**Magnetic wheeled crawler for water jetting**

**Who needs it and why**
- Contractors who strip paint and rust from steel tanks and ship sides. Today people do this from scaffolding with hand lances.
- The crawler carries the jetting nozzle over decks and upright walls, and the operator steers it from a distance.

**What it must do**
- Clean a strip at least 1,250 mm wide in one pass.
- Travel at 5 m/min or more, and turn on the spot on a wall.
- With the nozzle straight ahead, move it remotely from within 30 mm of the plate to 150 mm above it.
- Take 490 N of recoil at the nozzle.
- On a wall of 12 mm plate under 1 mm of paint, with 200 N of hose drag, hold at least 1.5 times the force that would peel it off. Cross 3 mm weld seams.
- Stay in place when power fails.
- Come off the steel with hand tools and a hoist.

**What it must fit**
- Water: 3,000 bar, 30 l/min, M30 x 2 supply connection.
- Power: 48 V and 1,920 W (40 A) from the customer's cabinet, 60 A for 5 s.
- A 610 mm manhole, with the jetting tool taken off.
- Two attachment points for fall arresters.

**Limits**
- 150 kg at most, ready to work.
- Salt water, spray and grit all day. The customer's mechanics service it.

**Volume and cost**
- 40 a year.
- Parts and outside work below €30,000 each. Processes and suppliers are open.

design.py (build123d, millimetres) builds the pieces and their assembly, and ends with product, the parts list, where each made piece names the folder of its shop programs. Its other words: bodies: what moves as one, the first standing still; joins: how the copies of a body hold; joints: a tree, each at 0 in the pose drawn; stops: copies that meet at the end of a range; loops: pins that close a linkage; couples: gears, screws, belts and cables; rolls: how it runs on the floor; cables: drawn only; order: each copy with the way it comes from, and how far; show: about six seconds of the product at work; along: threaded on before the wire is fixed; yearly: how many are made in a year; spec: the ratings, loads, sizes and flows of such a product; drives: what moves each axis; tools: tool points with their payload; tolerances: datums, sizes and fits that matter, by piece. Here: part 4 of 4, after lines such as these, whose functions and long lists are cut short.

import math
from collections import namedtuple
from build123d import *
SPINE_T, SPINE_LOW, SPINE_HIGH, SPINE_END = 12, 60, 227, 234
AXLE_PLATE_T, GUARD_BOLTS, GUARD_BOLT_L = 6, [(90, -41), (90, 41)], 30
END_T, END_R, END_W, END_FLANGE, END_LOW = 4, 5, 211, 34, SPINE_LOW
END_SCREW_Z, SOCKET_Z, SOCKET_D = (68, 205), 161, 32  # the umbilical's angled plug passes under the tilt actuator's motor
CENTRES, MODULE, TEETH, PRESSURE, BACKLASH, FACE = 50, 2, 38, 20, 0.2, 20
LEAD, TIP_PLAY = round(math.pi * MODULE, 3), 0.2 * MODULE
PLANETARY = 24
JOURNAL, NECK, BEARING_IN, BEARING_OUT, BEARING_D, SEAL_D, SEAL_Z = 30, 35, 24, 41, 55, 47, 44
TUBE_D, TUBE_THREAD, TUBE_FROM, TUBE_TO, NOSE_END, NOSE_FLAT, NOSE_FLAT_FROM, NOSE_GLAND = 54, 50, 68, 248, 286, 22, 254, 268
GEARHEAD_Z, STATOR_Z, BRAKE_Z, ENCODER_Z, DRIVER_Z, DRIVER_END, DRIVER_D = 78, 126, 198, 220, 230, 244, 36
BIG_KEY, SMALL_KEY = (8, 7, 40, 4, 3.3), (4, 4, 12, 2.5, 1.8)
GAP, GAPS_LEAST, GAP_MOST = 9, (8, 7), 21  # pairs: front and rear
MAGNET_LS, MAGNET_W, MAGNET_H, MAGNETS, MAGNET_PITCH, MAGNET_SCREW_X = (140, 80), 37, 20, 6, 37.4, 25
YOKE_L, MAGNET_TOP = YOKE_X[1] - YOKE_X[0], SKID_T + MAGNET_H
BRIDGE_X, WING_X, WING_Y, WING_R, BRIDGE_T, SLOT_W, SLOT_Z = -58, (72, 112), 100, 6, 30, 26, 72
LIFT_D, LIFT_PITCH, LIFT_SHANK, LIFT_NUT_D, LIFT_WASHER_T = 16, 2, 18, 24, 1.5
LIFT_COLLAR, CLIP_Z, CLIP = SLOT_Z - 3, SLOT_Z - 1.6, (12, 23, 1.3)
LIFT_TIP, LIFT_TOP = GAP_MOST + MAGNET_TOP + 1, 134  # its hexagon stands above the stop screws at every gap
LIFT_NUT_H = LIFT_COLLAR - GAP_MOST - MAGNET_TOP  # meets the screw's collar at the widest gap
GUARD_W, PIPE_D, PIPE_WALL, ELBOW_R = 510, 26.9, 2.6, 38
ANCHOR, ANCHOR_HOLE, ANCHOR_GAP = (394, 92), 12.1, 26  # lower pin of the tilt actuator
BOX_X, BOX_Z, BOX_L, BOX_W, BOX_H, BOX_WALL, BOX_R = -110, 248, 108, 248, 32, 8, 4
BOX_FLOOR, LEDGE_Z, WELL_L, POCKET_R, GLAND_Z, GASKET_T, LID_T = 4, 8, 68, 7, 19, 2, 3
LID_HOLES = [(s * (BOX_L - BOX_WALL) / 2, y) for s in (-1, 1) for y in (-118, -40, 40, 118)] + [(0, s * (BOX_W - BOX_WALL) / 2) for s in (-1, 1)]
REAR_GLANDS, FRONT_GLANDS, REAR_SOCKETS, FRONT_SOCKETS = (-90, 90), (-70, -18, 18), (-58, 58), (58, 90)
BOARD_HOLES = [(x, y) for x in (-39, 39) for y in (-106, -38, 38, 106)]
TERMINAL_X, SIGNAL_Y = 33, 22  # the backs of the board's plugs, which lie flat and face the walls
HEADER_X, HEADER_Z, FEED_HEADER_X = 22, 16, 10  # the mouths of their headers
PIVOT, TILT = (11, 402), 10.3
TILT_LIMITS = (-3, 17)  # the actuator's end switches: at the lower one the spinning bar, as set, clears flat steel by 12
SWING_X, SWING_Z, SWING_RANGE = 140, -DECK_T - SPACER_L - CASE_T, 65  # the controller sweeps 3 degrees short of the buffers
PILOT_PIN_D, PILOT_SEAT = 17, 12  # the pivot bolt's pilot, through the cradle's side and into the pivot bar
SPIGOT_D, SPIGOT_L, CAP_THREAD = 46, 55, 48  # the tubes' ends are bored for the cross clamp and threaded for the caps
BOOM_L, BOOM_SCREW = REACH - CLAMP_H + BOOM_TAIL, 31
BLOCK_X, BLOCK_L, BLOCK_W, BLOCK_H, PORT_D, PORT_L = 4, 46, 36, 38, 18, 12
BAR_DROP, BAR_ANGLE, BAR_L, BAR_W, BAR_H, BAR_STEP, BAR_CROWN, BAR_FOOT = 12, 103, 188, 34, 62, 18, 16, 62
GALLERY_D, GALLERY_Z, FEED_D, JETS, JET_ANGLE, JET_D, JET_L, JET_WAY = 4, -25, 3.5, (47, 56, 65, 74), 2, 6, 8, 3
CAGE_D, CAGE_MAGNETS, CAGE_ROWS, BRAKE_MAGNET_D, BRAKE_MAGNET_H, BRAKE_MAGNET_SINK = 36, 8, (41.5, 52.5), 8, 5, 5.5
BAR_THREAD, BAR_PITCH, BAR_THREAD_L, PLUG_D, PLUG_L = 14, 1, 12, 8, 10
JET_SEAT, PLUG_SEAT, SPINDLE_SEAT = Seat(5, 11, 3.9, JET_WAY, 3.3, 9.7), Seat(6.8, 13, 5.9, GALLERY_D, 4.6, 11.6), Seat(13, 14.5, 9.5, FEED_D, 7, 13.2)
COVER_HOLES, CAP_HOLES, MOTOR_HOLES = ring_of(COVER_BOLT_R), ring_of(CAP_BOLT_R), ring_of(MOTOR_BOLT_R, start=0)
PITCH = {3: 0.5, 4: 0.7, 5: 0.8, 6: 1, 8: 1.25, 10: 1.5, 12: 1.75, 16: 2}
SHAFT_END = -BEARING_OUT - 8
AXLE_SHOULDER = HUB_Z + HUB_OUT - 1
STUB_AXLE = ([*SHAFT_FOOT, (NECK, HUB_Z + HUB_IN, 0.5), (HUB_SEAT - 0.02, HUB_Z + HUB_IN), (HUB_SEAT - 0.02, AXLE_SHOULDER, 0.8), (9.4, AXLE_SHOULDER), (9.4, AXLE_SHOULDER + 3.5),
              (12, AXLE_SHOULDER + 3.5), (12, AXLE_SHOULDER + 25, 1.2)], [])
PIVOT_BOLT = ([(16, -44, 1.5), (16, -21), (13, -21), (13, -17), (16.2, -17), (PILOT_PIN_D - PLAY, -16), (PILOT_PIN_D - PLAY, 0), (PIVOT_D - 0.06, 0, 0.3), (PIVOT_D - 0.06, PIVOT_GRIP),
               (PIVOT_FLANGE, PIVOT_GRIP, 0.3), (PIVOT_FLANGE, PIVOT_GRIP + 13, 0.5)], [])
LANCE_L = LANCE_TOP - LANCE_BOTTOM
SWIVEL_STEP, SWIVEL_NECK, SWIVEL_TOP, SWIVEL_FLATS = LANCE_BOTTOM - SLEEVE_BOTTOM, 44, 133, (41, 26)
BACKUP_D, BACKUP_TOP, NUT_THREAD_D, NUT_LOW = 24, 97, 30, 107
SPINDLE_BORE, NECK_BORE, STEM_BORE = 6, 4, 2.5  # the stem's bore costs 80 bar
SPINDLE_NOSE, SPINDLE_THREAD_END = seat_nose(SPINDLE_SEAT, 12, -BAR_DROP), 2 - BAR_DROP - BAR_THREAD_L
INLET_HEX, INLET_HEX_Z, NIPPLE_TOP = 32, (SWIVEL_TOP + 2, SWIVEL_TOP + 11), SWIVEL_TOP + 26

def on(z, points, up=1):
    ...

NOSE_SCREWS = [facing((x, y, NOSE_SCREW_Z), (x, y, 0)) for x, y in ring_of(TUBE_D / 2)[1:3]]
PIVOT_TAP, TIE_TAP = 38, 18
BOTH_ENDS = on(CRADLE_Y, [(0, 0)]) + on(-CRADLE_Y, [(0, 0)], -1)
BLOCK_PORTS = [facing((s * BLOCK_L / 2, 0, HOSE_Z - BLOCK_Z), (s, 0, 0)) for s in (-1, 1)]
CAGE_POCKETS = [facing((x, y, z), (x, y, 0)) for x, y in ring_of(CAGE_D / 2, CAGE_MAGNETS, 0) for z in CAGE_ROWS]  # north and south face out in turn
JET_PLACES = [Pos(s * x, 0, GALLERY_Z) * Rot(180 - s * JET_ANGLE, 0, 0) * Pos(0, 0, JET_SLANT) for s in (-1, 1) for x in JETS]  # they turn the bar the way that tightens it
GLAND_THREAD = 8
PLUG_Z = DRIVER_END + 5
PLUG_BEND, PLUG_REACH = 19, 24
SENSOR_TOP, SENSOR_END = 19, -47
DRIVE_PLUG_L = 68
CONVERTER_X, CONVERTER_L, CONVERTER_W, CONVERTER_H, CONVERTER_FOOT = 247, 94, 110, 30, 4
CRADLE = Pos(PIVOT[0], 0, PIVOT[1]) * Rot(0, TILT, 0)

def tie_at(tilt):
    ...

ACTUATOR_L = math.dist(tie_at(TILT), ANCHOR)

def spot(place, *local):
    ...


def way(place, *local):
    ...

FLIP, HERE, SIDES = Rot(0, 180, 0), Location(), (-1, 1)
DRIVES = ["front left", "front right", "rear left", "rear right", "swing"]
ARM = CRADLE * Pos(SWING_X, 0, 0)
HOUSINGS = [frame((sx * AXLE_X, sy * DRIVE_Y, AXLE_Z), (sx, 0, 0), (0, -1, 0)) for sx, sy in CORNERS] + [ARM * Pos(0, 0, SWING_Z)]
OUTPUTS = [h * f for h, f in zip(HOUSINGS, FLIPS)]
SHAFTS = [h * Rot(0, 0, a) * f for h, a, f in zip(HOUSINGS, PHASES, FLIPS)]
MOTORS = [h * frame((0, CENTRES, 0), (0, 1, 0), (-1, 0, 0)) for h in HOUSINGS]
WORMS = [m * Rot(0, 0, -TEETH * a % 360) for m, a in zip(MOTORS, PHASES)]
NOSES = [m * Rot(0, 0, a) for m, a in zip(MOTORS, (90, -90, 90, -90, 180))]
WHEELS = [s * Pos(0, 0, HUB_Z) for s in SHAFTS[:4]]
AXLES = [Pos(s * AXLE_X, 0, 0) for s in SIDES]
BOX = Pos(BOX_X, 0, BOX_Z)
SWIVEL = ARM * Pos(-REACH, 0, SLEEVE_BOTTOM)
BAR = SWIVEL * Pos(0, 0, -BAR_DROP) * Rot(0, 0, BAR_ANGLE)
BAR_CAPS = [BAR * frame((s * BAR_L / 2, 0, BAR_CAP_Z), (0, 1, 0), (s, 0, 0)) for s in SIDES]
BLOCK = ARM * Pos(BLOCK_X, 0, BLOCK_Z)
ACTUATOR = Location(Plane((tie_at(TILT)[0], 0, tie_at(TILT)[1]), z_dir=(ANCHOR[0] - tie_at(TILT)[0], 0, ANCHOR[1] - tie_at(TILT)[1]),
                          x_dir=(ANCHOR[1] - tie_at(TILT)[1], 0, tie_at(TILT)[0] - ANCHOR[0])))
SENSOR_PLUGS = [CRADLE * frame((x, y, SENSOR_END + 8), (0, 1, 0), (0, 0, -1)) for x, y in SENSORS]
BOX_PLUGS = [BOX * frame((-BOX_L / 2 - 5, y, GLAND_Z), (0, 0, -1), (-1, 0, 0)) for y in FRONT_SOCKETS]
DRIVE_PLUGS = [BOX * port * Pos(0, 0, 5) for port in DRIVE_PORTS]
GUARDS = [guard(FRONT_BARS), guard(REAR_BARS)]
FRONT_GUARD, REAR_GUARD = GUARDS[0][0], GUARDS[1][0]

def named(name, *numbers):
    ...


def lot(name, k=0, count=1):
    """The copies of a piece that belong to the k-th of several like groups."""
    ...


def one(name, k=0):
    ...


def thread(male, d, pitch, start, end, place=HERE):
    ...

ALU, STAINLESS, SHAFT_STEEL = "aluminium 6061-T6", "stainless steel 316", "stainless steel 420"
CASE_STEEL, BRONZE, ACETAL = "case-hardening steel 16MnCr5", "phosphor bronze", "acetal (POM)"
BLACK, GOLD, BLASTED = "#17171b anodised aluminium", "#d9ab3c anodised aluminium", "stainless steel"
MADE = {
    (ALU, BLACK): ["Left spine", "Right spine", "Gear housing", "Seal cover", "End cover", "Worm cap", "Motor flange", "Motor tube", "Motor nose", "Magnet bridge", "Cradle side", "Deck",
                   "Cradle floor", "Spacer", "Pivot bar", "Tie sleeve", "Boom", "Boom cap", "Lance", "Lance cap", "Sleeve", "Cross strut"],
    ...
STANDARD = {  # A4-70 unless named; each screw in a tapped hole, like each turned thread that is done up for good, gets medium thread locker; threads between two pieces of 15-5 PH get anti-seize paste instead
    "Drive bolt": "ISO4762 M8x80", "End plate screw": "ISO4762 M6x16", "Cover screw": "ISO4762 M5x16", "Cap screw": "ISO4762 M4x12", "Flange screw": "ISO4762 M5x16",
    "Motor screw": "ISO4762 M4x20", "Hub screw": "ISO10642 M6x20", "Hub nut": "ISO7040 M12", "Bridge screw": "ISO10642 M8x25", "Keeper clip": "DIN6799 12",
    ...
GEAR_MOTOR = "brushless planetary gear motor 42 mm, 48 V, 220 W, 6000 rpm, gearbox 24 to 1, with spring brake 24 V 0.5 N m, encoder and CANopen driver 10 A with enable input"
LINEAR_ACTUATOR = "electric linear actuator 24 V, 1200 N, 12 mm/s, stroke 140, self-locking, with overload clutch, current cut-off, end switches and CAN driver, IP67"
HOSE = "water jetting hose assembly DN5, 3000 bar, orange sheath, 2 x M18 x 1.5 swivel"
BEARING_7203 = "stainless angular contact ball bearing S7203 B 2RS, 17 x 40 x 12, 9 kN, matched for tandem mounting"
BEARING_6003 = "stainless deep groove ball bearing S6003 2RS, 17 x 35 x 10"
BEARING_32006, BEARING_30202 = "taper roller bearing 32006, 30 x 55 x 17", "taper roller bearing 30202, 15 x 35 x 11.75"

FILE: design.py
SMALL_GLAND = ("marine gland M12 x 1.5, nickel-plated brass, for cable of 4 to 7 mm, IP68", "brass", "nickel-plated", 14, [thread(True, 12, 1.5, 0, -GLAND_THREAD)])
KEY_8X7 = ("stainless parallel key DIN 6885 A 8 x 7 x 40", STAINLESS, BLASTED, 17)
SOCKET_THREADS = [thread(True, 12, 1.5, 0, -7), thread(True, 12, 1, 4, 13)]
UNITS = {  # name: as sold, material, finish, grams, threads
    "Gearhead": (GEAR_MOTOR, "steel", "steel", 330, [thread(False, 4, 0.7, 0, -10, p) for p in on(GEARHEAD_Z, MOTOR_HOLES, -1)]),
    "Planet carrier": (GEAR_MOTOR, "steel", "ground steel", 150), "Motor stator": (GEAR_MOTOR, "steel and copper", "black paint", 500), "Motor rotor": (GEAR_MOTOR, "steel", "steel", 190),
    "Motor brake": (GEAR_MOTOR, "steel", "zinc steel", 170), "Motor encoder": (GEAR_MOTOR, "PBT-GF30", "black plastic", 25), "Motor driver": (GEAR_MOTOR, "aluminium", "aluminium", 50),
    "Worm": ("worm shaft of a matched set, centres 50, module 2, one start, right hand, case-hardened and ground", CASE_STEEL, "ground steel", 224),
    "Worm wheel": ("throated worm wheel of a matched set, centres 50, module 2, 38 teeth, aluminium bronze CuAl10Ni, 170 N m, 250 peak", "aluminium bronze", "bronze", 724),
    "Output bearing cup": (BEARING_32006, "bearing steel 100Cr6", "ground steel", 56), "Output bearing cone": (BEARING_32006, "bearing steel 100Cr6", "ground steel", 114),
    "Worm bearing cup": (BEARING_30202, "bearing steel 100Cr6", "ground steel", 22), "Worm bearing cone": (BEARING_30202, "bearing steel 100Cr6", "ground steel", 32),
    "Shaft seal": ("rotary shaft seal 35 x 47 x 7, with dust lip, NBR", "rubber NBR", "black rubber", 12),
    "Bearing nut": ("self-locking bearing nut KM6, M30 x 1.5", "steel", "steel", 43, [thread(False, JOURNAL, 1.5, 0, -7)]),
    "Output shim": ("shim ring 30 x 42 x 1, steel, DIN 988", "steel", "steel", 5.3), "Worm shim": ("shim ring 25 x 35 x 0.5, steel, DIN 988", "steel", "steel", 1.8),
    "Stop washer": ("thick washer DIN 6340, 13 x 35 x 5", STAINLESS, BLASTED, 33), "Stop shim": ("shim ring 12 x 24 x 1, stainless", STAINLESS, BLASTED, 2.7),
    "Cheek dowel": ("stainless dowel pin DIN 7979, 10 m6 x 20, with M6 draw thread", STAINLESS, BLASTED, 10),
    "Wheel key": KEY_8X7, "Hub key": KEY_8X7, "Worm key": ("stainless parallel key DIN 6885 A 4 x 4 x 12", STAINLESS, BLASTED, 1.4),
    "Box screw": ("self-sealing countersunk socket screw M5 x 16, with an O-ring under its head", STAINLESS, BLASTED, 2.8, [thread(True, 5, 0.8, -3.1, -16)]),
    "Motor gland": SMALL_GLAND, "Box gland": SMALL_GLAND, "Main gland": ("marine gland M20 x 1.5, nickel-plated brass, for cable of 8 to 13 mm, IP68", "brass", "nickel-plated", 42, [thread(True, 20, 1.5, 0, -GLAND_THREAD)]),
    "Guide bush": ("wrapped bronze plain bush 25 x 28 x 30, with grease pockets", BRONZE, "bronze", 32),
    "Pivot bush": ("flanged plain bush 25 x 28 x 21.5, flange 35, plastic", "acetal (POM)", "dark grey plastic", 4.6),
    "Thrust washer": ("thrust washer 18 x 32 x 1.5, bronze with a PTFE lining", BRONZE, "bronze", 6.5),
    "Swing buffer": ("buffer bush 10.5 x 25 x 17, polyurethane on a stainless sleeve of 17", "TPU", "black rubber", 24),
    "Magnet": ("neodymium block magnet N52, 140 x 37 x 20, two countersunk holes for M6, epoxy coated", "neodymium", "black paint", 765),
    "Rear magnet": ("neodymium block magnet N52, 80 x 37 x 20, two countersunk holes for M6, epoxy coated", "neodymium", "black paint", 430),
    "Potting": ("two-part epoxy potting resin", "epoxy resin", "black plastic", 115), "Rear potting": ("two-part epoxy potting resin", "epoxy resin", "black plastic", 112),
    "Elbow": ("butt-weld elbow 90 degrees, 26.9 x 2.6, radius 38, stainless 316", STAINLESS, BLASTED, 94),
    "Sensor socket": ("screw-in panel receptacle M12, A-coded, 3 pins, 4 A, with leads, IP67", "brass", "nickel-plated", 14, SOCKET_THREADS),
    "Drive socket": ("screw-in panel receptacle M12, L-coded, 5 pins, 63 V, 12 A, with leads, IP67", "brass", "nickel-plated", 16, SOCKET_THREADS),
    "Sensor plug": ("circular connector plug M12 A, 3 pins, angled, moulded on its lead, IP67", "TPU", "#f07a10 plastic", 14, [thread(False, 12, 1, 0, 8)]),
    "Drive plug": ("cable plug M12, L-coded, 5 pins, 63 V, 12 A, straight, IP67", "PA6-GF30", "black plastic", 30, [thread(False, 12, 1, 0, 8)]),
    "Umbilical socket": ("circular panel socket M32, keyed, 2 x 60 A and 8 signal pins, 60 V, IP68", "brass", "black paint", 150, [thread(True, SOCKET_D, 1.5, 0, -11)]),
    "Socket nut": ("lock nut M32 x 1.5", "brass", "nickel-plated", 12, [thread(False, SOCKET_D, 1.5, 0, 4)]),
    "Converter": ("DC-DC converter 48 V to 24 V, 240 W, potted in a finned case, IP67", "aluminium", BLACK, 620),
    "Swing sensor": ("inductive proximity sensor M18 x 1, 24 V, factor 1, range 12 mm on aluminium, with its lock nut", STAINLESS, BLASTED, 60, [thread(True, 18, 1, 0, -30), thread(True, 12, 1, SENSOR_END + 9, SENSOR_END)]),
    "Actuator": (LINEAR_ACTUATOR, "aluminium", "black paint", 3900), "Actuator rod": (LINEAR_ACTUATOR, STAINLESS, BLASTED, 600), "Override cap": (LINEAR_ACTUATOR, "PA6", "#f5d400 plastic", 8),
    "Hose": (HOSE, "TPU", "#f5740f plastic", 620), "Hose end": (HOSE, STAINLESS, BLASTED, 120, [thread(False, PORT_D, 1.5, 0, PORT_L)]),
    "Hose nipple": ("high-pressure double nipple M18 x 1.5, 3000 bar", STAINLESS, BLASTED, 85, [thread(True, PORT_D, 1.5, 0, -10), thread(True, PORT_D, 1.5, 10, 23)]),
    "Inlet adapter": ("high-pressure adapter M18 x 1.5 to M30 x 2, 3000 bar", STAINLESS, BLASTED, 210, [thread(True, PORT_D, 1.5, 0, -10), thread(True, 30, 2, 10, 37)]),
    "Union nut": ("high-pressure union nut M30 x 2, 3000 bar", STAINLESS, BLASTED, 95, [thread(False, 30, 2, 0, 14)]),
    "Spindle seal": ("high-pressure gap seal 5 x 10 x 16, a floating tungsten carbide bush with a lapped foot, 3000 bar", "tungsten carbide", "ground steel", 13),
    "Lip seal": ("rotary shaft seal 10 x 19 x 7, NBR, with stainless spring", "rubber NBR", "black rubber", 2.5),
    "Jet insert": ("sapphire jet insert M6 with 58 degree cone, bore 0.4, 3000 bar", STAINLESS, BLASTED, 1.6, [thread(True, JET_D, 1, 0, 1.5 - JET_L)]),
    "Gallery plug": ("high-pressure blanking plug M8 with 58 degree cone, 3000 bar", STAINLESS, BLASTED, 4, [thread(True, PLUG_D, 1.25, 0, 2 - PLUG_L)]),
    "Thrust bearing inner": (BEARING_7203, SHAFT_STEEL, "ground steel", 26), "Thrust bearing outer": (BEARING_7203, SHAFT_STEEL, "ground steel", 38),
    "Spindle bearing inner": (BEARING_6003, SHAFT_STEEL, "ground steel", 15), "Spindle bearing outer": (BEARING_6003, SHAFT_STEEL, "ground steel", 24),
}
NUT_THREAD = thread(True, JOURNAL, 1.5, 0.5 - BEARING_OUT, SHAFT_END)

THREADS = {  # where two made pieces screw together, and fine threads
    "Motor flange": [thread(True, TUBE_THREAD, 1.5, TUBE_FROM + 3, GEARHEAD_Z)], "Motor tube": [thread(False, TUBE_THREAD, 1.5, TUBE_FROM + 3, TUBE_FROM + 11)],
    "Lift screw": [thread(True, LIFT_D, LIFT_PITCH, LIFT_COLLAR - 3.5, LIFT_TIP)], "Lift nut": [thread(False, LIFT_D, LIFT_PITCH, 0.2, LIFT_NUT_H)],
    "Pivot bolt": [thread(True, 16, 2, PIVOT_BOLT[0][1][1], PIVOT_BOLT[0][0][1])], "Pivot bar": [thread(False, 16, 2, -PILOT_SEAT, -PIVOT_TAP, p) for p in BOTH_ENDS],
    "Swivel body": [thread(False, 44, 1.5, 0, 7), thread(False, NUT_THREAD_D, 2, SWIVEL_TOP, NUT_LOW)], "Ring nut": [thread(True, 44, 1.5, 7, 0)],
    "Inlet nut": [thread(True, NUT_THREAD_D, 2, SWIVEL_TOP - 2, NUT_LOW), thread(True, PORT_D, 1.5, NIPPLE_TOP - PORT_L, NIPPLE_TOP)],
    "Stub axle": [NUT_THREAD, thread(True, 12, PITCH[12], AXLE_SHOULDER + 3.5, STUB_AXLE[0][-1][1])], "Swing shaft": [NUT_THREAD],
    "Spindle": [thread(True, BAR_THREAD, BAR_PITCH, -BAR_DROP, SPINDLE_THREAD_END)], "Nozzle bar": [thread(False, BAR_THREAD, BAR_PITCH, 0, -BAR_THREAD_L)],
    "Boom": [thread(False, CAP_THREAD, 1.5, BOOM_L, BOOM_L - 13)], "Lance": [thread(False, CAP_THREAD, 1.5, LANCE_L, LANCE_L - 13)],
    "Boom cap": [thread(True, CAP_THREAD, 1.5, -3, -12)], "Lance cap": [thread(True, CAP_THREAD, 1.5, -3, -12)],
}
PIECES = {name: {"folder": name.lower().replace(" ", "_"), "material": material, "finish": finish} for (material, finish), names in MADE.items() for name in names}
PIECES |= {name: {"bought": size, "material": STAINLESS, "finish": BLASTED} for name, size in STANDARD.items()}
PIECES |= {name: dict(zip(("bought", "material", "finish", "grams", "threads"), unit)) for name, unit in UNITS.items()}
PIECES |= {name: {"bought": f"ORING {size}", "material": "rubber NBR"} for name, size in (("Cover O-ring", "78x2"), ("Cap O-ring", "32x1.5"), ("Flange O-ring", "45x1.5"), ("Tube O-ring", "47x2"), ("Nose O-ring", "44x2"))}
PIECES["Stem O-ring"] = {"bought": "ORING 10x1.5", "material": "rubber NBR"}  # 90 Shore A
PIECES["Brake magnet"] = {"bought": f"MAGNET {BRAKE_MAGNET_D}x{BRAKE_MAGNET_H}"}
for piece_name, planned in THREADS.items():
    PIECES[piece_name]["threads"] = planned

MOTOR_UNIT = ("Gearhead", "Planet carrier", "Motor stator", "Motor rotor", "Motor brake", "Motor encoder", "Motor driver")
DRIVE_CASE = {"Gear housing": 1, "Seal cover": 1, "End cover": 1, "Cover O-ring": 2, "Cover screw": 8, "Shaft seal": 1, "Output bearing cup": 2, "Worm bearing cup": 2, "Worm cap": 1, "Cap O-ring": 1,
              "Cap screw": 4, "Motor flange": 1, "Flange O-ring": 1, "Flange screw": 4, "Motor screw": 4, "Gearhead": 1, "Motor stator": 1, "Motor brake": 1, "Motor encoder": 1, "Motor driver": 1,
              "Worm shim": 1, "Motor tube": 1, "Tube O-ring": 1, "Motor nose": 1, "Nose O-ring": 1, "Nose screw": 2, "Motor gland": 1}
DRIVE_OUTPUT = {"Output bearing cone": 2, "Wheel key": 1, "Worm wheel": 1, "Output shim": 1, "Bearing nut": 1}
WHEEL_PARTS = {"Stub axle": 1, "Hub": 1, "Hub key": 1, "Inner disc": 1, "Outer disc": 1, "Hub screw": 6, "Rim": 1, "Tyre": 1, "Hub washer": 1, "Washer screw": 6, "Hub nut": 1}
WORM_PARTS = {"Worm": 1, "Worm bearing cone": 2, "Worm key": 1, "Coupling": 1, "Planet carrier": 1}
MAGNET_PARTS = {"Yoke": 1, "Lift nut": 1, "Guide pin": 4, "Stop washer": 2, "Stop screw": 2, "Yoke screw": 4, "Magnet screw": 2 * MAGNETS}
PACK_PARTS = [{"Magnet": MAGNETS, "Skid": 1, "Magnet side": 2, "Potting": 1}, {"Rear magnet": MAGNETS, "Rear skid": 1, "Rear magnet side": 2, "Rear potting": 1}]
STOP_SHIMS = [[], lot("Stop shim", 0, 2)]
CRADLE_PARTS = {"Cradle side": 2, "Deck": 1, "Cradle floor": 1, "Cradle screw": 14, "Spacer": 8, "Swing drive bolt": 4, "Pivot bar": 1, "Pivot bolt": 2, "Tie rod": 1, "Tie sleeve": 2,
                "Tie screw": 2, "Swing sensor": 2, "Sensor plug": 2, "Swing buffer": 2, "Buffer screw": 2}
ARM_PARTS = {"Swing shaft": 1, "Slinger": 1, "Root base": 1, "Shaft screw": 4, "Shaft dowel": 1, "Clamp cap": 2, "Clamp screw": 8, "Boom": 1, "Boom cap": 1, "Cross base": 1, "Boom screw": 2, "Lance": 1, "Lance cap": 1,
             "Sleeve": 1, "Sleeve screw": 1, "Pinch screw": 2, "Inlet block": 1, "Strap": 1, "Strap screw": 2, "Hose nipple": 1, "Inlet adapter": 1, "Union nut": 1, "Hose": 1, "Hose end": 2,
             "Swivel body": 1, "Ring nut": 1, "Spindle bearing outer": 1, "Thrust bearing outer": 2, "Brake sleeve": 1, "Lip seal": 1, "Backup disc": 1, "Spindle seal": 1, "Stem O-ring": 1, "Inlet nut": 1,
             "Stop finger": 1, "Finger screw": 2}
NOZZLE_PARTS = {"Spindle": 1, "Spindle bearing inner": 1, "Thrust bearing inner": 2, "Brake cage": 1, "Brake magnet": len(CAGE_POCKETS), "Nozzle bar": 1, "Jet insert": 2 * len(JETS), "Gallery plug": 2, "Bar cap": 2,
                "Bar cap screw": 4}
STATIONS = ("front", "rear")


def parts(counts, k=0):
    return [copy for name, count in counts.items() for copy in lot(name, k, count)]


BODIES = {"frame": ["Left spine-1"], "cradle": parts(CRADLE_PARTS) + parts(DRIVE_CASE, 4), "arm": parts(ARM_PARTS) + parts(DRIVE_OUTPUT, 4), "nozzle": parts(NOZZLE_PARTS),
          "actuator": ["Actuator-1", "Override cap-1"], "actuator rod": ["Actuator rod-1"]}
STROKE = [round(math.dist(tie_at(a), ANCHOR) - ACTUATOR_L, 2) for a in TILT_LIMITS[::-1]]
ACROSS, UP, DOWN = [0, 1, 0], [0, 0, 1], [0, 0, -1]
JOINTS = [
    {"name": "tilt", "type": "hinge", "on": "frame", "moves": "cradle", "at": spot(CRADLE), "axis": ACROSS, "range": [round(a - TILT, 1) for a in TILT_LIMITS]},
    {"name": "swing", "type": "hinge", "on": "cradle", "moves": "arm", "at": spot(ARM), "axis": way(ARM), "range": [-SWING_RANGE, SWING_RANGE]},
    {"name": "nozzle spin", "type": "hinge", "on": "arm", "moves": "nozzle", "at": spot(SWIVEL), "axis": way(SWIVEL), "holds_by": "load"},
    {"name": "actuator eye", "type": "hinge", "on": "cradle", "moves": "actuator", "at": spot(ACTUATOR), "axis": ACROSS},
    {"name": "actuator stroke", "type": "slide", "on": "actuator", "moves": "actuator rod", "at": spot(ACTUATOR), "axis": way(ACTUATOR), "range": STROKE},
]
COUPLES, JOINS, DRIVEN = [], [], []
STOPS = [{"joint": "swing", "at": -s * SWING_RANGE, "between": ["Stop finger-1", buffer]} for s, buffer in zip(SIDES, lot("Swing buffer", 0, 2))]
# A drive gives 0.35 N m x 24 x 0.9 x 38 x 0.55 = 158 N m at 6000 / 912 = 6.6 rpm, which is 6 m a minute; its driver holds the peak to the worm wheel's 250.
# A wall asks 83 N m of each wheel. To turn on the spot the rear wheels slide round the harder pressed front ones, and the drivers share the torque:
# on dry steel (friction 0.7, gap as drawn) that asks 137 on a deck and 160 on a wall, and 206 at a friction of 1.
# The swing's driver is set lower, to spare the arm. The housings are packed with synthetic gear grease.
WHEEL_RATING, SWING_RATING = {"rated": 158, "peak": 250}, {"rated": 108, "peak": 200}
for k, drive in enumerate(DRIVES):
    joint, base = (f"{drive} wheel", "frame") if k < 4 else (drive, "cradle")
    shaft = one("Stub axle", k) if k < 4 else "Swing shaft-1"
    if k < 4:
        BODIES[joint] = parts(DRIVE_OUTPUT, k) + parts(WHEEL_PARTS, k)
        JOINTS.append({"name": joint, "type": "hinge", "on": base, "moves": joint, "at": spot(WHEELS[k]), "axis": way(HOUSINGS[k])})
        JOINS += [[one(a, k), one(b, k), how] for a, b, how in (("Inner disc", "Hub", "weld"), ("Inner disc", "Rim", "weld"), ("Outer disc", "Rim", "weld"), ("Tyre", "Rim", "overmould"))]
        JOINS += [[dowel, one("Gear housing", k), "press"] for dowel in lot("Plate dowel", k, 2)]
    BODIES |= {f"{drive} worm": parts(WORM_PARTS, k), f"{drive} rotor": lot("Motor rotor", k)}
    JOINTS += [{"name": f"{drive} {part}", "type": "hinge", "on": base, "moves": f"{drive} {part}", "at": spot(MOTORS[k]), "axis": way(MOTORS[k])} for part in ("worm", "rotor")]
    COUPLES += [{"follows": f"{drive} worm", "drive": joint, "ratio": -TEETH, "between": [one("Worm", k), one("Worm wheel", k)]},
                {"follows": f"{drive} rotor", "drive": f"{drive} worm", "ratio": PLANETARY, "between": [one("Motor rotor", k), one("Planet carrier", k)], "unit": True}]
    DRIVEN.append({"joint": joint, "by": [one("Motor stator", k), one("Motor rotor", k)], **(WHEEL_RATING if k < 4 else SWING_RATING), "speed": 39.5, "brake": True})
    JOINS += [[one("Shaft seal", k), one("Seal cover", k), "press"]]
    for n, seat in enumerate(("Seal cover", "End cover"), 2 * k):
        JOINS += [[one("Output bearing cup", n), one(seat, k), "press"], [one("Output bearing cone", n), shaft, "press"],
                  [one("Worm bearing cone", n), one("Worm", k), "press"]]
# 1200 N and 12 mm/s on a lever of 0.38 to 0.40 m; jets and arm ask 350 N m. At that force the actuator cuts out, and its clutch slips if it doesn't.
# The controller lowers the bar only within 20 degrees of straight ahead, where its lever is long. Tilted onto the work it then presses with 940 N at most,
# jets included, which on a wall asks 2.8 kN of the front magnet's 4.45: it can't jack the carrier off.
# The actuator has no brake: its screw locks itself
DRIVEN.append({"joint": "tilt", "by": ["Actuator-1", "Actuator rod-1"], "rated": 455, "peak": 480, "speed": 1.7, "brake": True})
for k, station in enumerate(STATIONS):
    magnet, screw, travel = f"{station} magnet", f"{station} lift screw", [GAPS_LEAST[k] - GAP, GAP_MOST - GAP]
    _, skid, side, resin = PACK_PARTS[k]
    widest, narrowest = [round(-360 * mm / LIFT_PITCH, 1) for mm in travel[::-1]]
    BODIES |= {magnet: [*parts(MAGNET_PARTS, k), *parts(PACK_PARTS[k]), *STOP_SHIMS[k]], screw: [one("Lift screw", k), one("Keeper clip", k)]}
    JOINTS += [{"name": screw, "type": "hinge", "on": "frame", "moves": screw, "at": spot(AXLES[k], 0, 0, SLOT_Z), "axis": UP, "range": [widest, narrowest]},
               {"name": magnet, "type": "slide", "on": "frame", "moves": magnet, "at": spot(AXLES[k], 0, 0, SLOT_Z), "axis": UP, "range": travel}]
    COUPLES.append({"follows": magnet, "drive": screw, "ratio": -LIFT_PITCH / 360, "between": [one("Lift nut", k), one("Lift screw", k)]})
    STOPS += [{"joint": screw, "at": widest, "between": [one("Lift nut", k), one("Lift screw", k)]}, {"joint": screw, "at": narrowest, "between": [one("Stop washer", 2 * k), one("Magnet bridge", k)]}]
    JOINS += [*[[copy, one("Yoke", k), "press"] for copy in (one("Lift nut", k), *lot("Guide pin", k, 4))], *[[copy, one(skid), "weld"] for copy in lot(side, 0, 2)],
              *[[copy, one("Magnet bridge", k), "press"] for copy in (*lot("Guide bush", k, 4), *lot("Bridge dowel", k, 2))], *[[one(resin), wetted, "glue"] for wetted in (one(skid), one("Yoke", k))]]
for k in range(2):  # the guards are TIG welded in a jig, the cheeks with 2209 filler
    JOINS += [[a, b, "weld"] for a, b in (
        (one("Elbow", k), "Cross bar-1"), (one("Elbow", k + 2), "Cross bar-2"), (one("Elbow", k), one("Front side bar", k)), (one("Elbow", k + 2), one("Front side bar", k)),
        (one("Front bracket", k), "Cross bar-1"), (one("Front bracket", k), "Cross bar-2"), (one("Guard lug", k), one("Front side bar", k)),
        (one("Elbow", k + 4), one("Stub bar", k)), (one("Elbow", k + 6), "Cross bar-3"), (one("Elbow", k + 4), one("Rear side bar", k)), (one("Elbow", k + 6), one("Rear side bar", k)),
        (one("Cheek", k), one("Stub bar", k)), (one("Cheek", k), "Cross bar-3"), (one("Guard eye", k), one("Rear side bar", k)), (one("Anchor lug", k), "Cross bar-3"))]
    JOINS += [[nut, one(plate, k), "weld"] for n, plate in ((k, "Front bracket"), (k + 2, "Cheek")) for nut in lot("Guard nut", n, 2)]
    JOINS += [[copy, one("Cheek", k), "press"] for copy in (one("Pivot bush", k), *lot("Cheek dowel", k, 2))]
# the strap is no split collar: its two screws press the inlet block onto the clamp cap
JOINS += [["Strap-1", "Inlet block-1", "clamp"], ["Slinger-1", "Swing shaft-1", "glue"], *[[end, "Hose-1", "crimp"] for end in lot("Hose end", 0, 2)]]
JOINS += [["Clamp cap-1", "Boom-1", "clamp"], ["Clamp cap-2", "Lance-1", "clamp"], ["Sleeve-1", "Swivel body-1", "clamp"],
          ["Shaft dowel-1", "Swing shaft-1", "press"], ["Lip seal-1", "Swivel body-1", "press"],
          *[[ring, "Spindle-1", "press"] for ring in ("Spindle bearing inner-1", *lot("Thrust bearing inner", 0, 2), "Brake cage-1")],
          *[[m, "Brake cage-1", "glue"] for m in lot("Brake magnet", 0, len(CAGE_POCKETS))]]


# ---- order of assembly
def put(copies, towards=None, travel=40, **more):
    step = {"put": [copies] if isinstance(copies, str) else copies, **more}
    return step | ({"from": list(towards), "travel": travel} if towards else {})


def group(name, steps, towards, travel):
    return [{"group": name, "steps": steps}, put("@" + name, towards, travel)]


def drive_steps(k):
    out, back, motor, cap = way(OUTPUTS[k]), way(OUTPUTS[k], 0, 0, -1), way(MOTORS[k]), way(MOTORS[k], 0, 0, -1)
    name, covers = DRIVES[k], lot("Cover screw", k, 8)

    def bearing(kind, n):
        return [one(f"{kind} bearing {ring}", 2 * k + n) for ring in ("cup", "cone")]

    shaft = [put(one("Seal cover", k)), put(one("Shaft seal", k), back, 35), put(one("Cover O-ring", 2 * k), in_place="opened"), put(bearing("Output", 0), back, 25),
             *([put(one("Stub axle", k), out, 110)] if k < 4 else group("swing shaft", [put("Swing shaft-1"), put("Slinger-1", back, 130)], out, 110)),
             put(one("Wheel key", k), way(SHAFTS[k], 1, 0, 0), 15), put(one("Worm wheel", k), back, 80), put(one("Output shim", k), back, 30),
             put(bearing("Output", 1), back, 30), put(one("Bearing nut", k), back, 15)]
    unit = [put([one(part, k) for part in MOTOR_UNIT]), put(one("Motor flange", k), cap, 35), put(lot("Motor screw", k, 4), cap, 45), put(one("Flange O-ring", k), in_place="opened"),
            put(one("Tube O-ring", k), in_place="opened")]
    nose = [put(one("Motor nose", k)), put(one("Nose O-ring", k), in_place="opened"), put(one("Motor gland", k), way(NOSES[k], 1, 0, 0), 12)]
    # The worm is screwed in with its far bearing on it. The near cone is pressed on while the worm's end stands on an anvil, and the key goes in last.
    return [put(one("Gear housing", k)), *group(f"{name} shaft", shaft, out, 90), put(covers[:4], out, 20),
            *group(f"{name} end cover", [put(one("End cover", k)), put(one("Cover O-ring", 2 * k + 1), in_place="opened")], back, 30), put(covers[4:], back, 20),
            {"group": f"{name} worm", "steps": [put(one("Worm", k)), put(bearing("Worm", 1), cap, 15)]}, put(f"@{name} worm", cap, 115, lead=LEAD, at=spot(MOTORS[k])),
            put(bearing("Worm", 0), motor, 32), put(one("Worm shim", k), cap, 12),
            *group(f"{name} worm cap", [put(one("Worm cap", k)), put(one("Cap O-ring", k), in_place="opened")], cap, 15), put(lot("Cap screw", k, 4), cap, 15),
            put(one("Worm key", k), path=[way(WORMS[k], SMALL_KEY[1], 0, 0), way(WORMS[k], 0, 0, 20)]),
            put(one("Coupling", k), motor, 20), *group(f"{name} motor", unit, motor, 35), put(lot("Flange screw", k, 4), motor, 20), put(one("Motor tube", k), motor, 190),
            *group(f"{name} nose", nose, motor, 22), *[put(screw, way(NOSES[k] * place), 8) for screw, place in zip(lot("Nose screw", k, 2), NOSE_SCREWS)]]


def wheel_steps(k):
    out, back = way(OUTPUTS[k]), way(OUTPUTS[k], 0, 0, -1)
    wheel = [put(one("Hub", k)), put(one("Inner disc", k), back, 30), put(one("Outer disc", k), out, 15), put(lot("Hub screw", k, 6), out, 25), put(one("Rim", k), out, 70), put(one("Tyre", k), out, 70)]
    return [put(one("Hub key", k), way(SHAFTS[k], 1, 0, 0), 10), *group(f"{DRIVES[k]} wheel", wheel, out, 80), put(one("Hub washer", k), out, 25), put(one("Hub nut", k), out, 25),
            put(lot("Washer screw", k, 6), out, 25)]


LEFT, RIGHT, FORE, AFT = [0, -1, 0], ACROSS, [-1, 0, 0], [1, 0, 0]
SIDE_WAYS = (LEFT, RIGHT)


def bridge_steps(k):
    return [put(one("Magnet bridge", k)), put(lot("Guide bush", k, 4), UP, 35), put(one("Thrust washer", k), UP, 10), put(one("Lift screw", k), UP, 55), put(one("Keeper clip", k), LEFT, 45),
            *slid("Bridge dowel", 15, k)]


def pack_steps(k):
    """A screw jig slides each block along the yoke to its place. The finished pack wears a wooden guard, and is wound up on its lift screw once the drives are in."""
    (magnet, skid, side, resin), screws = PACK_PARTS[k], lot("Yoke screw", k, 4)
    tray = [put(one(skid)), *slid(side, 10)]
    pack = [put(one("Yoke", k)), put([one("Lift nut", k), *lot("Guide pin", k, 4)], DOWN, 65),
            *[step for n, block in enumerate(lot(magnet, 0, MAGNETS)) for step in (put(block, FORE, YOKE_L), put(lot("Magnet screw", k * MAGNETS + n, 2), DOWN, 40))],
            *group(f"{STATIONS[k]} tray", tray, DOWN, 40), put(screws[:2], LEFT, 20), put(screws[2:], RIGHT, 20), put(one(resin), in_place="poured")]
    stops = [put(copies, UP, 30) for copies in (STOP_SHIMS[k], lot("Stop washer", k, 2), lot("Stop screw", k, 2)) if copies]
    return [*group(f"{STATIONS[k]} magnet pack", pack, DOWN, 50), *stops]


def slid(name, travel, k=0):
    """A left and a right copy, each from its own side."""
    return [put(copy, towards, travel) for copy, towards in zip(lot(name, k, 2), SIDE_WAYS)]


def guard_steps(k):
    up = way(GUARDS[k][0], -1, 0, 0)
    hoop = [*[put(lot("Guard nut", 2 * k + n, 2), towards, 10) for n, towards in enumerate(SIDE_WAYS)], *slid("Elbow", 10, 2 * k + 1), put(lot(("Front side bar", "Rear side bar")[k], 0, 2), up, 10), put(lot("Elbow", 2 * k, 2), up, 10)]
    if k == 0:
        return [put("Cross bar-2"), *slid("Front bracket", 100), put("Cross bar-1", LEFT, 330), *hoop, put(lot("Guard lug", 0, 2), way(FRONT_GUARD), 20)]
    return [put("Cross bar-3"), *slid("Anchor lug", 200), *slid("Cheek", 100), *slid("Stub bar", 20), *hoop, put(lot("Guard eye", 0, 2), way(REAR_GUARD, 0, 0, -1), 20), *slid("Pivot bush", 25),
            put("Pivot ring-1", RIGHT, 12), put("Pivot ring-2", LEFT, 12)]


def guard_bolt_steps(k):
    inside = SIDE_WAYS[1 - k % 2]
    return [put(lot("Guard washer", k, 2), inside, 20), put(lot("Guard bolt", k, 2), inside, GUARD_BOLT_L + 2)]


ARM_UP, ARM_DOWN, ARM_FORE, ARM_AFT = way(ARM), way(ARM, 0, 0, -1), way(ARM, -1, 0, 0), way(ARM, 1, 0, 0)
ACTUATOR_UNIT = ["Actuator-1", "Actuator rod-1", "Override cap-1"]
CRADLE_STEPS = [
    put("Cradle floor-1"), put(lot("Spacer", 1, 4), ARM_UP, 15), *group("swing drive", drive_steps(4), ARM_UP, 40), put(lot("Spacer", 0, 4), ARM_UP, 15), put("Deck-1", ARM_UP, 50),
    put(lot("Swing drive bolt", 0, 4), ARM_DOWN, 115), put(lot("Swing sensor", 0, 2), ARM_UP, 55), put(lot("Sensor plug", 0, 2), ARM_DOWN, 15),
    put(lot("Swing buffer", 0, 2), ARM_UP, 10), put(lot("Buffer screw", 0, 2), ARM_UP, 40),
    put("Cradle side-1", LEFT, 15), put(lot("Cradle screw", 0, 7), LEFT, 25), put("Tie rod-1", RIGHT, 15), put("Tie screw-1", LEFT, 30), put("Tie sleeve-1", RIGHT, 190),
    put(ACTUATOR_UNIT, RIGHT, 130), put("Anchor sleeve-1", RIGHT, 30), put("Tie sleeve-2", RIGHT, 85), put("Cradle side-2", RIGHT, 15), put(lot("Cradle screw", 1, 7), RIGHT, 25), put("Tie screw-2", RIGHT, 30),
]
SWIVEL_STEPS = [
    put("Swivel body-1"), put("Lip seal-1", ARM_DOWN, 85), put("Brake sleeve-1", ARM_DOWN, 95),
    # the bearings are pressed onto the bare spindle, whose collar stands on the anvil
    *group("spindle", [put("Spindle-1"), put(["Spindle bearing inner-1", "Spindle bearing outer-1"], ARM_DOWN, 105),
                       *group("brake cage", [put("Brake cage-1"), *[put(lot("Brake magnet", k, 2), way(SWIVEL * pocket), 8) for k, pocket in enumerate(CAGE_POCKETS[::2])]], ARM_DOWN, 95),
                       *[put([one("Thrust bearing inner", k), one("Thrust bearing outer", k)], ARM_DOWN, 70) for k in (1, 0)]], ARM_DOWN, 115),
    put("Ring nut-1", ARM_DOWN, 45),
    put("Backup disc-1", ARM_UP, 45), *group("inlet nut", [put("Inlet nut-1"), put("Spindle seal-1", ARM_DOWN, 20), put("Stem O-ring-1", ARM_DOWN, 5)], ARM_UP, 40), put("Hose end-2", ARM_UP, 15),
]
BAR_WAYS = [way(cap) for cap in BAR_CAPS]
BAR_STEPS = [put("Nozzle bar-1"), *[step for n in range(2) for step in (
    put(lot("Jet insert", n, len(JETS)), way(BAR * JET_PLACES[n * len(JETS)]), 15), put(one("Gallery plug", n), BAR_WAYS[n], 16), put(one("Bar cap", n), BAR_WAYS[n], 10),
    put(lot("Bar cap screw", n, 2), BAR_WAYS[n], 20))]]
ORDER = [
    put("Left spine-1"), *[step for k in range(2) for step in group(f"{STATIONS[k]} bridge", bridge_steps(k), RIGHT, 20)], put(lot("Cross strut", 0, 2), RIGHT, 20),
    put([*named("Bridge screw", 1, 2, 5, 6), *named("Strut screw", 1, 3)], LEFT, 30), put("Right spine-1", RIGHT, 20), put([*named("Bridge screw", 3, 4, 7, 8), *named("Strut screw", 2, 4)], RIGHT, 30),
    *[step for k in range(4) for step in (*group(f"{DRIVES[k]} drive", drive_steps(k), SIDE_WAYS[k % 2], 80), put(lot("Plate dowel", k, 2), SIDE_WAYS[k % 2], 15),
                                          put(one("Axle plate", k), SIDE_WAYS[k % 2], 110), put(lot("Drive bolt", k, 4), SIDE_WAYS[k % 2], 85))],
    *pack_steps(0), *pack_steps(1),
    put("End plate-1", UP, 190), put(lot("End plate screw", 0, 4), FORE, 65),
    *group("rear panel", [put("End plate-2"), put("Umbilical socket-1", AFT, 30), put("Socket nut-1", FORE, 25)], UP, 190), put(lot("End plate screw", 1, 4), AFT, 65),
    put("Converter-1", UP, 15), put(lot("Converter screw", 0, 4), UP, 12),
    put("Box-1", UP, 15), put(lot("Box screw", 0, 4), UP, 50), put("Earth screw-1", LEFT, 10), put("Distribution board-1", UP, 30), put(lot("Board screw", 0, len(BOARD_HOLES)), UP, 35),
    put([*lot("Box gland", 0, 2), *lot("Drive socket", 0, 2), "Main gland-1"], AFT, 12), put([*named("Box gland", 3, 4, 5), *lot("Sensor socket", 0, 2)], FORE, 12), put(lot("Sensor plug", 1, 2), FORE, 10),
    put(lot("Drive plug", 0, 2), AFT, 10), put("Lid gasket-1", UP, 10), put("Lid-1", UP, 10), put(lot("Lid screw", 0, len(LID_HOLES)), UP, 15),
    *[step for k in range(4) for step in wheel_steps(k)],
    *[step for k in range(2) for step in (*group(f"{STATIONS[k]} guard", guard_steps(k), (FORE, AFT)[k], 200), *guard_bolt_steps(2 * k), *guard_bolt_steps(2 * k + 1))],
    # the cheeks' dowels come in between the spokes, and a wheel is turned to let the drift through
    *[step for k, s in enumerate(SIDES) for step in (put(one("Cheek dowel", 2 * k), SIDE_WAYS[k], 95), put(one("Cheek dowel", 2 * k + 1), path=[[0, 20 * s, 0], [-21, 0, 14], [0, 80 * s, 0]]))],
    *group("cradle", CRADLE_STEPS, UP, 200), put("Pivot bar-1", ARM_UP, 50), put("Pivot bolt-1", LEFT, 74), put("Pivot bolt-2", RIGHT, 74),
    put("Anchor bolt-1", LEFT, 62), put("Anchor nut-1", RIGHT, 22),
    put("Shaft dowel-1", ARM_UP, 12), *group("root base", [put("Root base-1"), put("Stop finger-1", ARM_DOWN, 10), put(lot("Finger screw", 0, 2), ARM_DOWN, 20)], ARM_UP, 30),
    put(lot("Shaft screw", 0, 4), ARM_UP, 40),
    *group("boom", [put("Boom-1"), put("Boom cap-1", ARM_AFT, 15), put("Cross base-1", ARM_FORE, 60), put("Boom screw-1", RIGHT, 20), put("Boom screw-2", LEFT, 20)], ARM_UP, 40),
    put("Clamp cap-1", ARM_UP, 35), put(lot("Clamp screw", 0, 4), ARM_UP, 60),
    *group("inlet", [put("Inlet block-1"), put("Hose nipple-1", ARM_FORE, 22), put("Inlet adapter-1", ARM_AFT, 22), put("Union nut-1", ARM_AFT, 18)], ARM_UP, 20),
    put("Strap-1", ARM_UP, 10), put(lot("Strap screw", 0, 2), ARM_UP, 60),
    *group("lance", [put("Lance-1"), put("Lance cap-1", ARM_UP, 15), put("Sleeve-1", ARM_DOWN, 60), put("Sleeve screw-1", ARM_FORE, 15)], ARM_FORE, 40),
    put("Clamp cap-2", ARM_FORE, 35), put(lot("Clamp screw", 1, 4), ARM_FORE, 60),
    *group("swivel", SWIVEL_STEPS, ARM_DOWN, 255), put(lot("Pinch screw", 0, 2), LEFT, 25),
    # the hose comes with its ends swaged on: it is led down the lance and screwed to the swivel before this goes in
    put("Hose end-1", ARM_FORE, 15), put("Hose-1", in_place="threaded"), *group("nozzle bar", BAR_STEPS, ARM_DOWN, 25),
]


# ---- Electrics
# 48 V, 40 A (60 A for 5 s): from the cabinet through the umbilical socket and the 12 mm feed (2 x 6 mm2, signal cores) to the distribution board.
#   All loads together take 30 A rated and 46 A at their peaks. The fuses on this rail are of the 58 V type. Each driver has one of 10 A and one 6 mm hybrid cable (48 V, 0 V, switched 24 V, CAN),
#   and works the motor (5.4 A rated, 8.6 A peak), brake and encoder of its own unit.
# 24 V, 10 A: from the converter, which has a 48 V fuse of its own; feeds the two swing sensors and, through K1 and K2, the switched 24 V.
# Switched 24 V, on two poles of each relay, each with its fuse and a suppressor diode: one for the five brakes (0.3 A each) and the drivers' enable inputs,
#   one for the tilt actuator (3 A at its cut-off; driver and end switches built in, commands on CAN).
# Stop: the buttons on cabinet and remote work the cabinet's safety relay. It drops two DC contactors there, which break the 48 V and close again
#   through a precharge resistor behind a 50 A fuse. Its two channels also drop K1 and K2, in series on the board, so that the torque goes
#   and the brakes close before the capacitors have drained. Their contacts are forcibly guided (IEC 61810-3): a welded one keeps the break contact open
#   that reports back, and so bars the restart.
# The board's two lamps are for fault finding, with the lid off.
# The swing sensors' leads plug into the box; the board passes their signals on to the swing driver's inputs.
def stage(body, place, at, heading):
    return [body, spot(place, *at), way(place, *heading)]


def fixed(*points):
    return [["frame", list(p[:3]), list(p[3:])] for p in points]


def to_wall(side, y, header=(HEADER_X, HEADER_Z)):
    """From its header on the board to a gland or socket in the wall."""
    return [stage("frame", BOX, (side * x, y, z), (side, 0, 0)) for x, z in (header, (BOX_L / 2 - BOX_WALL + 1, GLAND_Z))]


def from_box(side, y, beyond=19, header=(HEADER_X, HEADER_Z)):
    """And on through the gland."""
    return [*to_wall(side, y, header), stage("frame", BOX, (side * (BOX_L / 2 + beyond), y, GLAND_Z), (side, 0, 0))]


def into_motor(k, body="frame"):
    bend = NOSE_GLAND - PLUG_Z
    return [stage(body, NOSES[k], (x, 0, NOSE_GLAND), (-1, 0, 0)) for x in (NOSE_FLAT + 19, bend)] + [stage(body, NOSES[k], (0, 0, PLUG_Z), (0, 0, -1))]


def lead(d, *stages):
    return {"d": d, "finish": "black rubber", "through": sum(stages, [])}


def sensor_lead(n, *stages):
    y = FRONT_SOCKETS[n]
    return lead(4, [stage("cradle", SENSOR_PLUGS[n], (PLUG_REACH, 0, PLUG_BEND), (1, 0, 0))], *stages, fixed((-90, y, 232, -1, 0, 0), (-173, y, 228, -1, 0, 0)),
                [stage("frame", BOX_PLUGS[n], (PLUG_REACH, 0, PLUG_BEND), (-1, 0, 0))])


CABLES = [
    lead(12, from_box(1, 0, 24, (FEED_HEADER_X, HEADER_Z)), fixed((45, 0, 246, 1, 0, -0.45), (130, 0, 197, 1, 0, -0.6), (SPINE_END + END_T - 22, 0, SOCKET_Z, 1, 0, 0))),
    *[lead(6, [stage("frame", DRIVE_PLUGS[k], (0, 0, DRIVE_PLUG_L), (0, 0, 1))],
           fixed((88, s * 22, 226, 0.4, -0.45 * s, -1), (96, s * 13, 165, 0, 0, -1), (96, s * 13, 115, 0, 0, -1)), into_motor(k)) for k, s in enumerate(SIDES)],
    *[lead(6, from_box(-1, s * FRONT_GLANDS[2]), fixed((-203, s * 17, 249, 0, 0, -1), (-183, s * 15, 230, 1, 0, -0.1), (-160, s * 13, 226, 1, 0, -0.4), (-118, s * 11, 198, 1, 0, -0.2)), into_motor(k))
      for k, s in enumerate(SIDES, 2)],
    lead(6, from_box(-1, FRONT_GLANDS[0], 24), fixed((-207, -68, 286, 0, 0.1, 1), (-188, -62, 302, 1, 0.4, -0.1), (-150, -36, 300, 1, 0.7, 0.2)),
         [stage("cradle", CRADLE, (-126, -15, -82), (0, 0, 1))], into_motor(4, "cradle")),
    lead(6, from_box(1, REAR_GLANDS[0]), fixed((40, -86, 240, 1, 0, -0.2), (120, -82, 231, 1, 0, 0), (170, -80, 231, 1, 0, 0), (235, -74, 262, 1, 0.3, 0.8), (262, -32, 300, 0.2, 1, 0.5)),
         [stage("actuator", ACTUATOR, (103, 0, 78), (-1, 0, 0))]),
    lead(6, from_box(1, REAR_GLANDS[1]), fixed((30, 76, 242, 1, 0, -0.2), (120, 82, 231, 1, 0, 0), (170, 82, 231, 1, 0, 0), (240, 82, 243, 1, 0, 0),
                                               (CONVERTER_X + 18, CONVERTER_W / 2, 243, 0, -1, 0))),
    sensor_lead(0, [stage("cradle", CRADLE, (216, 18, -78), (-0.3, 1, -0.9))], fixed((190, 48, 251, -0.5, 0.3, -1), (160, 56, 230, -1, 0, 0))),
    sensor_lead(1, [stage("cradle", CRADLE, (227, 78, -80), (0, 0, -1))], fixed((200, 85, 250, -1, 0.1, -0.8), (160, 90, 230, -1, 0, 0))),
    lead(3, [stage("frame", BOX, (HEADER_X, SIGNAL_Y, HEADER_Z - 2), (1, 0, 0)), stage("frame", BOX, (BOX_L / 2 - GLAND_THREAD - 0.5, 5, GLAND_Z), (1, -0.4, 0))]),  # the feed's bus and stop cores
    *[lead(3, to_wall(-1, y, (TERMINAL_X - 3, GLAND_Z - 2))) for y in FRONT_SOCKETS], *[lead(5, to_wall(1, y)) for y in REAR_SOCKETS],
]

product = {
    "name": "Magnetic carrier with tilting swing arm",
    "yearly": 40,
    "pieces": PIECES,
    "bodies": BODIES,
    "joins": JOINS,
    "joints": JOINTS,
    "stops": STOPS,
    "loops": [{"between": ["actuator rod", "frame"], "at": [ANCHOR[0], 0, ANCHOR[1]], "axis": ACROSS}],
    "couples": COUPLES,
    "drives": DRIVEN,
    "tools": [{"on": "Nozzle bar-1", "at": spot(BAR, 0, 0, -BAR_H), "payload_kg": 5}],
    "rolls": {"along": FORE, "wheels": [[f"{DRIVES[k]} wheel", one("Tyre", k)] for k in range(4)]},
    "cables": CABLES,
    "order": ORDER,
    "tolerances": {"together": [["Axle plate", "Gear housing"], ["Cheek", "Axle plate"]]},
    "show": [{"move": {"tilt": -TILT, "roll": 100}, "seconds": 1.2}, {"move": {"swing": SWING_RANGE - 3, "nozzle spin": 720}, "seconds": 1.2},
             {"move": {"roll": 200, "nozzle spin": 1080}, "seconds": 0.6}, {"move": {"swing": 3 - SWING_RANGE, "nozzle spin": 2520}, "seconds": 2},
             {"move": {"roll": 300, "nozzle spin": 2880}, "seconds": 0.6}, {"move": {"swing": 0, "tilt": 0, "nozzle spin": 3600}, "seconds": 1.2}],
    "spec": {
        "grams": 131000,
        "size": [None, GUARD_W, None], "volts": 48, "watts": 1920, "mates": [["Inlet adapter-1", "M30x2"]],
        "loads": [{"on": "Nozzle bar-1", "newtons": 490, "way": ARM_UP, "at": spot(BAR, 0, 0, -BAR_H)}, *[{"on": one("Yoke", k), "newtons": pull, "way": DOWN} for k, pull in enumerate((10000, 6900))]],  # a pack on a weld
        "flows": [{"of": "water", "bar": 3000, "in": spot(BLOCK * BLOCK_PORTS[1], 0, 0, 30), "out": spot(BAR * JET_PLACES[0], 0, 0, -JET_SEAT.depth - 3), "bore": STEM_BORE}],
    },
}
